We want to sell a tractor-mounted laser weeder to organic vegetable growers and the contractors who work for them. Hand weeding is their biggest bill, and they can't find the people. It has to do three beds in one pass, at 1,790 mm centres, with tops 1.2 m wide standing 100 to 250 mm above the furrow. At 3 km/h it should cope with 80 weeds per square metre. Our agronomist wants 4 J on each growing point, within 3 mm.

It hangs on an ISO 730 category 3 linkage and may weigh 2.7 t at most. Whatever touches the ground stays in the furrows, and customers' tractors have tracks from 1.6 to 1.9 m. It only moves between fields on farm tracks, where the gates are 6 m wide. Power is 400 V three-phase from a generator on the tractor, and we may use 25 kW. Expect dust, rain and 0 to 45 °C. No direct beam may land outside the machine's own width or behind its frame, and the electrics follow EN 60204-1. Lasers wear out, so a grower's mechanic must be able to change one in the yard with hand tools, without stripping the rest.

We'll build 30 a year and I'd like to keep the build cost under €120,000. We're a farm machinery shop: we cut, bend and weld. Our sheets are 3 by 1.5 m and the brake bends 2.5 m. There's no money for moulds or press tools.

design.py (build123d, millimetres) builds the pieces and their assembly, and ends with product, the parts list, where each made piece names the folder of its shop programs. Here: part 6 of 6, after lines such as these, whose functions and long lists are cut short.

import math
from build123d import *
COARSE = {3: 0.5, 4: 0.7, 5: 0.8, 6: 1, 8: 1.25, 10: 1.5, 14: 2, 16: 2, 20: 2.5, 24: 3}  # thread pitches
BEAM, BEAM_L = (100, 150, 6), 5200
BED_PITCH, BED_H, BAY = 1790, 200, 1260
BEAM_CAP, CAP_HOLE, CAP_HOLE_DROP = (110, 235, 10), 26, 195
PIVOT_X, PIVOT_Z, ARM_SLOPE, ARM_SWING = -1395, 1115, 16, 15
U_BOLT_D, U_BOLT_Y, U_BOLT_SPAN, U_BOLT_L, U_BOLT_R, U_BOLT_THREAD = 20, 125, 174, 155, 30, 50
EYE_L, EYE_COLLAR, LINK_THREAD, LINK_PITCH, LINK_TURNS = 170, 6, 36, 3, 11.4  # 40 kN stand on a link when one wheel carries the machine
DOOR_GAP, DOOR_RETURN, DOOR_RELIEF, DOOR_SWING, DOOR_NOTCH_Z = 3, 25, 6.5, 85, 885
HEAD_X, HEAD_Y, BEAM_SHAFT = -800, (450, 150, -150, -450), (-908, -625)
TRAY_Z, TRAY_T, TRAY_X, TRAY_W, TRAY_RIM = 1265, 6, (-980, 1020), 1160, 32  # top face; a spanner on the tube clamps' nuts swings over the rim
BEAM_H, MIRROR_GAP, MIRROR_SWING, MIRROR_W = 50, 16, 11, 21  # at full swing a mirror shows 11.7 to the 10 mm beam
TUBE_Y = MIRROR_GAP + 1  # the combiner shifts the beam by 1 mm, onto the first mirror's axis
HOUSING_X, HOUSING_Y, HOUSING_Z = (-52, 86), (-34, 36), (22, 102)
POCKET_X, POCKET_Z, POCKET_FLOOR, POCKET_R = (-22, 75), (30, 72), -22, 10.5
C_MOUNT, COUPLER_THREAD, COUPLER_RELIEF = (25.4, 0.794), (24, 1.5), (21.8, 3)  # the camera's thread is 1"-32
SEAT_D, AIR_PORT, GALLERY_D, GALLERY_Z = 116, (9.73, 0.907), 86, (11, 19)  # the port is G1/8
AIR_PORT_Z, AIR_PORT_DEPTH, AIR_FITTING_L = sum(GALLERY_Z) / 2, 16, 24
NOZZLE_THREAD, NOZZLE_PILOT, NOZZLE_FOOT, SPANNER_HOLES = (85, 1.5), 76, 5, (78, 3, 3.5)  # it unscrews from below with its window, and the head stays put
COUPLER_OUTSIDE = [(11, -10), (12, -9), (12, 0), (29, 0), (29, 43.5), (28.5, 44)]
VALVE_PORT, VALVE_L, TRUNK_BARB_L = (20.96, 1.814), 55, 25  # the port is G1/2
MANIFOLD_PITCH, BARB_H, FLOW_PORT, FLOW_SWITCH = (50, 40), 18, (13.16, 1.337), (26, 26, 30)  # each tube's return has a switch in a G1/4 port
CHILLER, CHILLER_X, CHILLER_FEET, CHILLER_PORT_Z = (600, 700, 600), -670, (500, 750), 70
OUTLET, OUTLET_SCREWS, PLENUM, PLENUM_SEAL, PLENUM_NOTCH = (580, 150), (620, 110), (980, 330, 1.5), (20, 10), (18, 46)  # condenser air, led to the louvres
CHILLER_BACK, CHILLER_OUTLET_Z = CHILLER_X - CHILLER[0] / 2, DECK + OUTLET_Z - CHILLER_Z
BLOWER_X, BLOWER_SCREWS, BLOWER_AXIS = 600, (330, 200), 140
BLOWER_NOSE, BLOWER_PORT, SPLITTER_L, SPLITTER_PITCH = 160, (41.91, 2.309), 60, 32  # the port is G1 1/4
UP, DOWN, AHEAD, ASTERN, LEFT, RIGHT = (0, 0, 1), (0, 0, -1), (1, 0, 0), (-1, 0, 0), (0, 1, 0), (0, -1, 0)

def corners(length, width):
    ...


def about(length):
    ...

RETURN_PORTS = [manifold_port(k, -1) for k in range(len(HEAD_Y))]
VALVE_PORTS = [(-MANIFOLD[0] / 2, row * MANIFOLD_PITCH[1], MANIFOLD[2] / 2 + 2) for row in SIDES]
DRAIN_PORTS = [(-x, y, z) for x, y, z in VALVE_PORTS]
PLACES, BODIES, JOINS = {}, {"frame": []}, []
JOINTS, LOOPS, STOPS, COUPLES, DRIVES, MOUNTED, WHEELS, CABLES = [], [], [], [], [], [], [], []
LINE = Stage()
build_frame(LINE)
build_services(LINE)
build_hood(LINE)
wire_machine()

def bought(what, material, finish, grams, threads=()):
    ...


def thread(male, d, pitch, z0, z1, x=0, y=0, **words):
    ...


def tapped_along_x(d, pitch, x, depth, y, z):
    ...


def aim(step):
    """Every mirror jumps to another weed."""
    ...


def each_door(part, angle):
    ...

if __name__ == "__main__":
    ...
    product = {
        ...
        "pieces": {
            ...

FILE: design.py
            "Galvo rotor": bought("moving-magnet galvanometer motor 22 mm, 15 V 2 A, 0.02 N m, coil 2.5 ohm, with 20-bit absolute optical encoder, BiSS-C", "stainless steel", "stainless steel", 14),
            "First mirror": bought("silicon scan mirror for a 10 mm beam, X, 21 wide", "glass", "gold", 1.1),
            "Second mirror": bought("silicon scan mirror for a 10 mm beam, Y, 21 wide", "glass", "gold", 1.9),
            "Beam combiner": bought("zinc selenide beam combiner 25.4 x 2, 45 degrees", "glass", "clear", 5.3),
            "Focusing lens": bought("zinc selenide lens 20 x 2.5, focal length 1270", "glass", "clear", 4.1),
            "Exit window": bought("zinc selenide window 63.5 x 3", "glass", "clear", 50),
            "Aiming camera": bought("global shutter camera 29 mm with lens, Ethernet, 24 V 3 W", "aluminium", "black anodised aluminium", 130, [thread(True, *C_MOUNT, 0, -6)]),
            "Detection camera": bought("global shutter camera 12 MP with lens tube, Ethernet, 24 V 5 W, IP67", "aluminium", "black anodised aluminium", 420),
            "Air fitting": bought("push-in fitting G1/8 for 10 mm tube", "stainless steel", "stainless steel", 26, [thread(True, *AIR_PORT, 0, -6)]),
            "Heat sink": bought("finned heat sink 75 x 44 x 25, 6 K/W, with insulating heat-conducting adhesive", "aluminium", "black anodised aluminium", 99),
            "LED strobe": bought("potted LED strobe strip 1140 mm, 24 V 40 W mean", "aluminium", "white plastic", 1100),
            "Laser supply": bought("laser power supply 230 V 1200 W, 28 kV 38 mA, with enable and water-protect inputs", "aluminium", "aluminium", 3200),
            "Module hub": bought("fused distribution box 400 V 16 A and 15 V 40 A with Ethernet switch, RS-485 gateway of four isolated ports, strobe driver and firing permit relays", "aluminium", "grey paint", 2200),
            "Manifold": bought("water manifold with two galleries, each with a G1/2 trunk port, four branches and a G1/4 drain port", "acetal", "black plastic", 1250,
                               [*[thread(False, *FLOW_PORT, z, z - 12, x, y) for x, y, z in RETURN_PORTS], *[tapped_along_x(*FLOW_PORT, x, -12, y, z) for x, y, z in DRAIN_PORTS],
                                *[tapped_along_x(*VALVE_PORT, x, 16, y, z) for x, y, z in VALVE_PORTS]]),
            "Flow switch": bought("inline water flow switch G1/4 with a barb for 8 mm hose, reed contact 24 V, made above 2 l/min", "PA6", "black plastic", 35, [thread(True, *FLOW_PORT, 0, -9)]),
            "Shut-off valve": bought("mini ball valve G1/2 with a barb for 16 mm hose", "brass", "nickel", 240, [thread(True, *VALVE_PORT, 0, -10)]),
            "Drain cock": bought("mini ball valve G1/4 with a barb for 8 mm hose", "brass", "nickel", 70, [thread(True, *FLOW_PORT, 0, -10)]),
            "Air manifold": bought("air distributor with a barb for 19 mm hose and four push-in ports for 10 mm tube", "PA6", "black plastic", 120),
            "Leak switch": bought("water leak switch 24 V with 5 m of sensing cable, two contacts that open when it is wet, IP67", "ABS", "grey plastic", 180),
            "Terminal rail": bought("terminal block rail, 29 ways with earth terminals and fuses for the low voltages, 400 V 63 A", "PA6", "grey plastic", 800),
            "Main breaker": bought("four-pole circuit breaker with residual current trip, 400 V 50 A", "PA6", "white plastic", 520),
            "Branch breakers": bought("row of circuit breakers on a rail, 400 V: 32 A and 16 A and 4 A three-pole, three of 6 A two-pole", "PA6", "white plastic", 2100),
            "Contactor": bought("safety contactor 400 V 40 A, coil 24 V", "PA6", "dark grey plastic", 850),
            "Safety relay": bought("two-channel safety relay 24 V with manual reset", "PA6", "yellow plastic", 200),
            "Warning timer": bought("interval timer relay 24 V, set to 5 s", "PA6", "light grey plastic", 70),
            "Motion monitor": bought("configurable safety controller 24 V with two encoder inputs, four inputs of 4 to 20 mA and two safe outputs", "PA6", "yellow plastic", 380),
            "Control supply": bought("power supply 24 V 600 W, 25 A, with mounting ears", "aluminium", "aluminium", 1000),
            "Scanner supply": bought("power supply 15 V 600 W, 40 A, with mounting ears", "aluminium", "aluminium", 1000),
            "Network unit": bought("Ethernet switch with encoder inputs, GNSS receiver and supply terminals, 24 V 20 W", "aluminium", "dark grey paint", 1600),
            "Vision computer": bought("rugged GPU computer 230 V 300 W", "aluminium", "black anodised aluminium", 6500),
            "Tilt sensor": bought("two-axis tilt sensor 24 V", "aluminium", "black anodised aluminium", 130),
            "Cable entry": bought("snap-in cable entry grommet plate, 30 ways, 330 x 60", "rubber EPDM", "black rubber", 190),
            "Filter fan": bought("snap-in filter fan 255 mm, 230 V 40 W, 230 m3/h, IP54", "ABS", "light grey plastic", 1900),
            "Exit filter": bought("snap-in exit filter 255 mm, IP54", "ABS", "light grey plastic", 450),
            "Air splitter": bought("hose distributor G1 1/4 with three barbs of 19 mm", "PA6", "black plastic", 135, [thread(True, *BLOWER_PORT, 0, -12)]),
            "Chiller": bought("water chiller with pump, tank, low-level pump cut-out, flow and temperature alarm contact and radial fan for 1300 m3/h at 120 Pa, 400 V 2200 W, 5 kW of cooling, filled", "steel", "light grey paint", 70000, [tapped_along_x(5, 0.8, -CHILLER[0] / 2, 12, y, CHILLER_OUTLET_Z + z) for y, z in corners(*OUTLET_SCREWS)]),
            "Blower": bought("side channel blower with intake filter, 400 V 850 W, 75 m3/h at 0.11 bar", "aluminium", "grey paint", 15000, [tapped_along_x(*BLOWER_PORT, -BLOWER_NOSE, 16, 0, BLOWER_AXIS)]),
        },
        "bodies": BODIES, "joins": JOINS, "joints": JOINTS, "loops": LOOPS, "stops": STOPS, "couples": COUPLES, "drives": DRIVES,
        # The tool is a beam: its point is where it meets the bed, 1,115 mm under the mirror, and it carries nothing
        "tools": [{"on": f"Second mirror-{k}", "at": [HEAD_X, round(place.position.Y), BED_H], "payload_kg": 0} for k, place in enumerate(PLACES["Second mirror"], 1)],
        "rolls": {"along": AHEAD, "wheels": WHEELS},
        # Rails:
        #   400 V three-phase, 36 A: a 30 kW power take-off generator, which is the tractor's equipment, 63 A inlet, main switch, main breaker, then a branch breaker each for the
        #     chillers (12 A), blower, fans, control supply and the computer cabinet's terminal rail (230 V, 4.1 A: three computers and a fan).
        #   400 V switched, 23 A: a branch breaker, both contactors and the fused module hubs, to twelve laser supplies (230 V, 5 A each), each with two leads to its tube,
        #     and to three scanner supplies.
        #   15 V, 40 A on each tray: its scanner supply, by the hub's fuses to four head boards (4 A each, 7.2 A peak: 29 A at most) and four emission lamps.
        #   24 V, 25 A: control supply, by fused terminals to the safety relay, contactor coils, pendant, interlocks, leak switches, warning timer, hubs, strobes and cameras,
        #     and by a lead of its own to the computer cabinet's rail, for the network unit, tilt sensor, motion monitor, encoders and load pins.
        #   Earth: frame, enclosure, cabinets and trays have a stud and a wire each; chillers, blower and fans take it by a core of their cables.
        # Each galvanometer has a MOSFET bridge (3.6 A peak, which takes 12 V with a hot coil), a current amplifier and an encoder port on its head board, by one eight-core lead.
        # A board's firing output goes to its laser supply, which also needs the flow switch of its own tube and the firing permit.
        # After a reset the warning timer works the two sounders for 5 s, and the boards hold fire as long; the lamps stay on while the lasers have power.
        # Head boards (an RS-485 port each) and cameras (Ethernet) reach the network unit through the hubs; antennas, tilt sensor and tablet socket go straight to it.
        # The encoders reach it and the motion monitor by the rail. The monitor gives the firing permit, by two cores of each hub's 24 V cable, only while a load pin
        # shows a wheel on the ground and a wheel turns; the permit comes back by itself, but after 10 s without it the monitor opens the safety relay.
        # So do pendant, key switch, six stop buttons, door and cover interlocks, chiller alarms and leak switches. The relay drops both contactors:
        # lasers and mirrors go dead until the driver presses reset on the pendant.
        # Air: the chillers and the end fan blow outward, and what they draw comes in through the filter mats.
        "cables": CABLES,
        "order": LINE.steps,  # weldments are painted before anything is screwed to them, and cables are laid before covers go on
        "show": [{"move": {"left jam nut": 360 * LINK_TURNS, "right jam nut": 360 * LINK_TURNS, **each_door(" latch", 90)}, "seconds": 0.4},
                 {"move": {"left arm": ARM_SWING, "right arm": ARM_SWING}, "seconds": 0.9},
                 {"move": {"left arm": 0, "right arm": 0, **each_door("", DOOR_SWING)}, "seconds": 1},
                 {"move": each_door("", 0), "seconds": 0.7},
                 {"move": {"left jam nut": 0, "right jam nut": 0, **each_door(" latch", 0)}, "seconds": 0.3},
                 *[{"move": {"roll": 450 * step, "fan": 500 * step, **aim(step)}, "light": True, "seconds": 0.5, "steady": True} for step in range(1, 7)]],
        "stands": False, "mounted": MOUNTED, "part_of": "tractor",  # a machine of its own, which the tractor's linkage holds by these pins
        "spec": {"grams": 2160000, "size": [None, BEAM_L + 2 * BEAM_CAP[2], None], "volts": 400, "watts": 25000, "use": "vehicle, outdoor", "celsius": [0, 45],
                 "flows": [{"of": "air", "bar": 0.11, "in": [HEAD_X - SEAT_D / 2 - 12, HEAD_Y[0], TRAY_Z + AIR_PORT_Z], "out": [HEAD_X, HEAD_Y[0], TRAY_Z + 2], "bore": 2}]},
    }
    product["pieces"]["Air nozzle"]["threads"] = [thread(True, *NOZZLE_THREAD, NOZZLE_FOOT, GALLERY_Z[0] + 1)]
    product["pieces"]["Head seat"]["threads"] = [thread(False, *NOZZLE_THREAD, 0, GALLERY_Z[0])]
    product["pieces"]["Laser coupler"]["threads"] = [thread(True, *COUPLER_THREAD, COUPLER_OUTSIDE[0][1], 0)]
    product["pieces"]["Scan housing"]["threads"] = [tapped_along_x(*COUPLER_THREAD, HOUSING_X[1], POCKET_X[1] - HOUSING_X[1], TUBE_Y, BEAM_H)]
    product["pieces"]["U-bolt"]["threads"] = [tapped_along_x(U_BOLT_D, COARSE[U_BOLT_D], -U_BOLT_L, U_BOLT_THREAD, 0, z) | {"male": True} for z in about(U_BOLT_SPAN)]
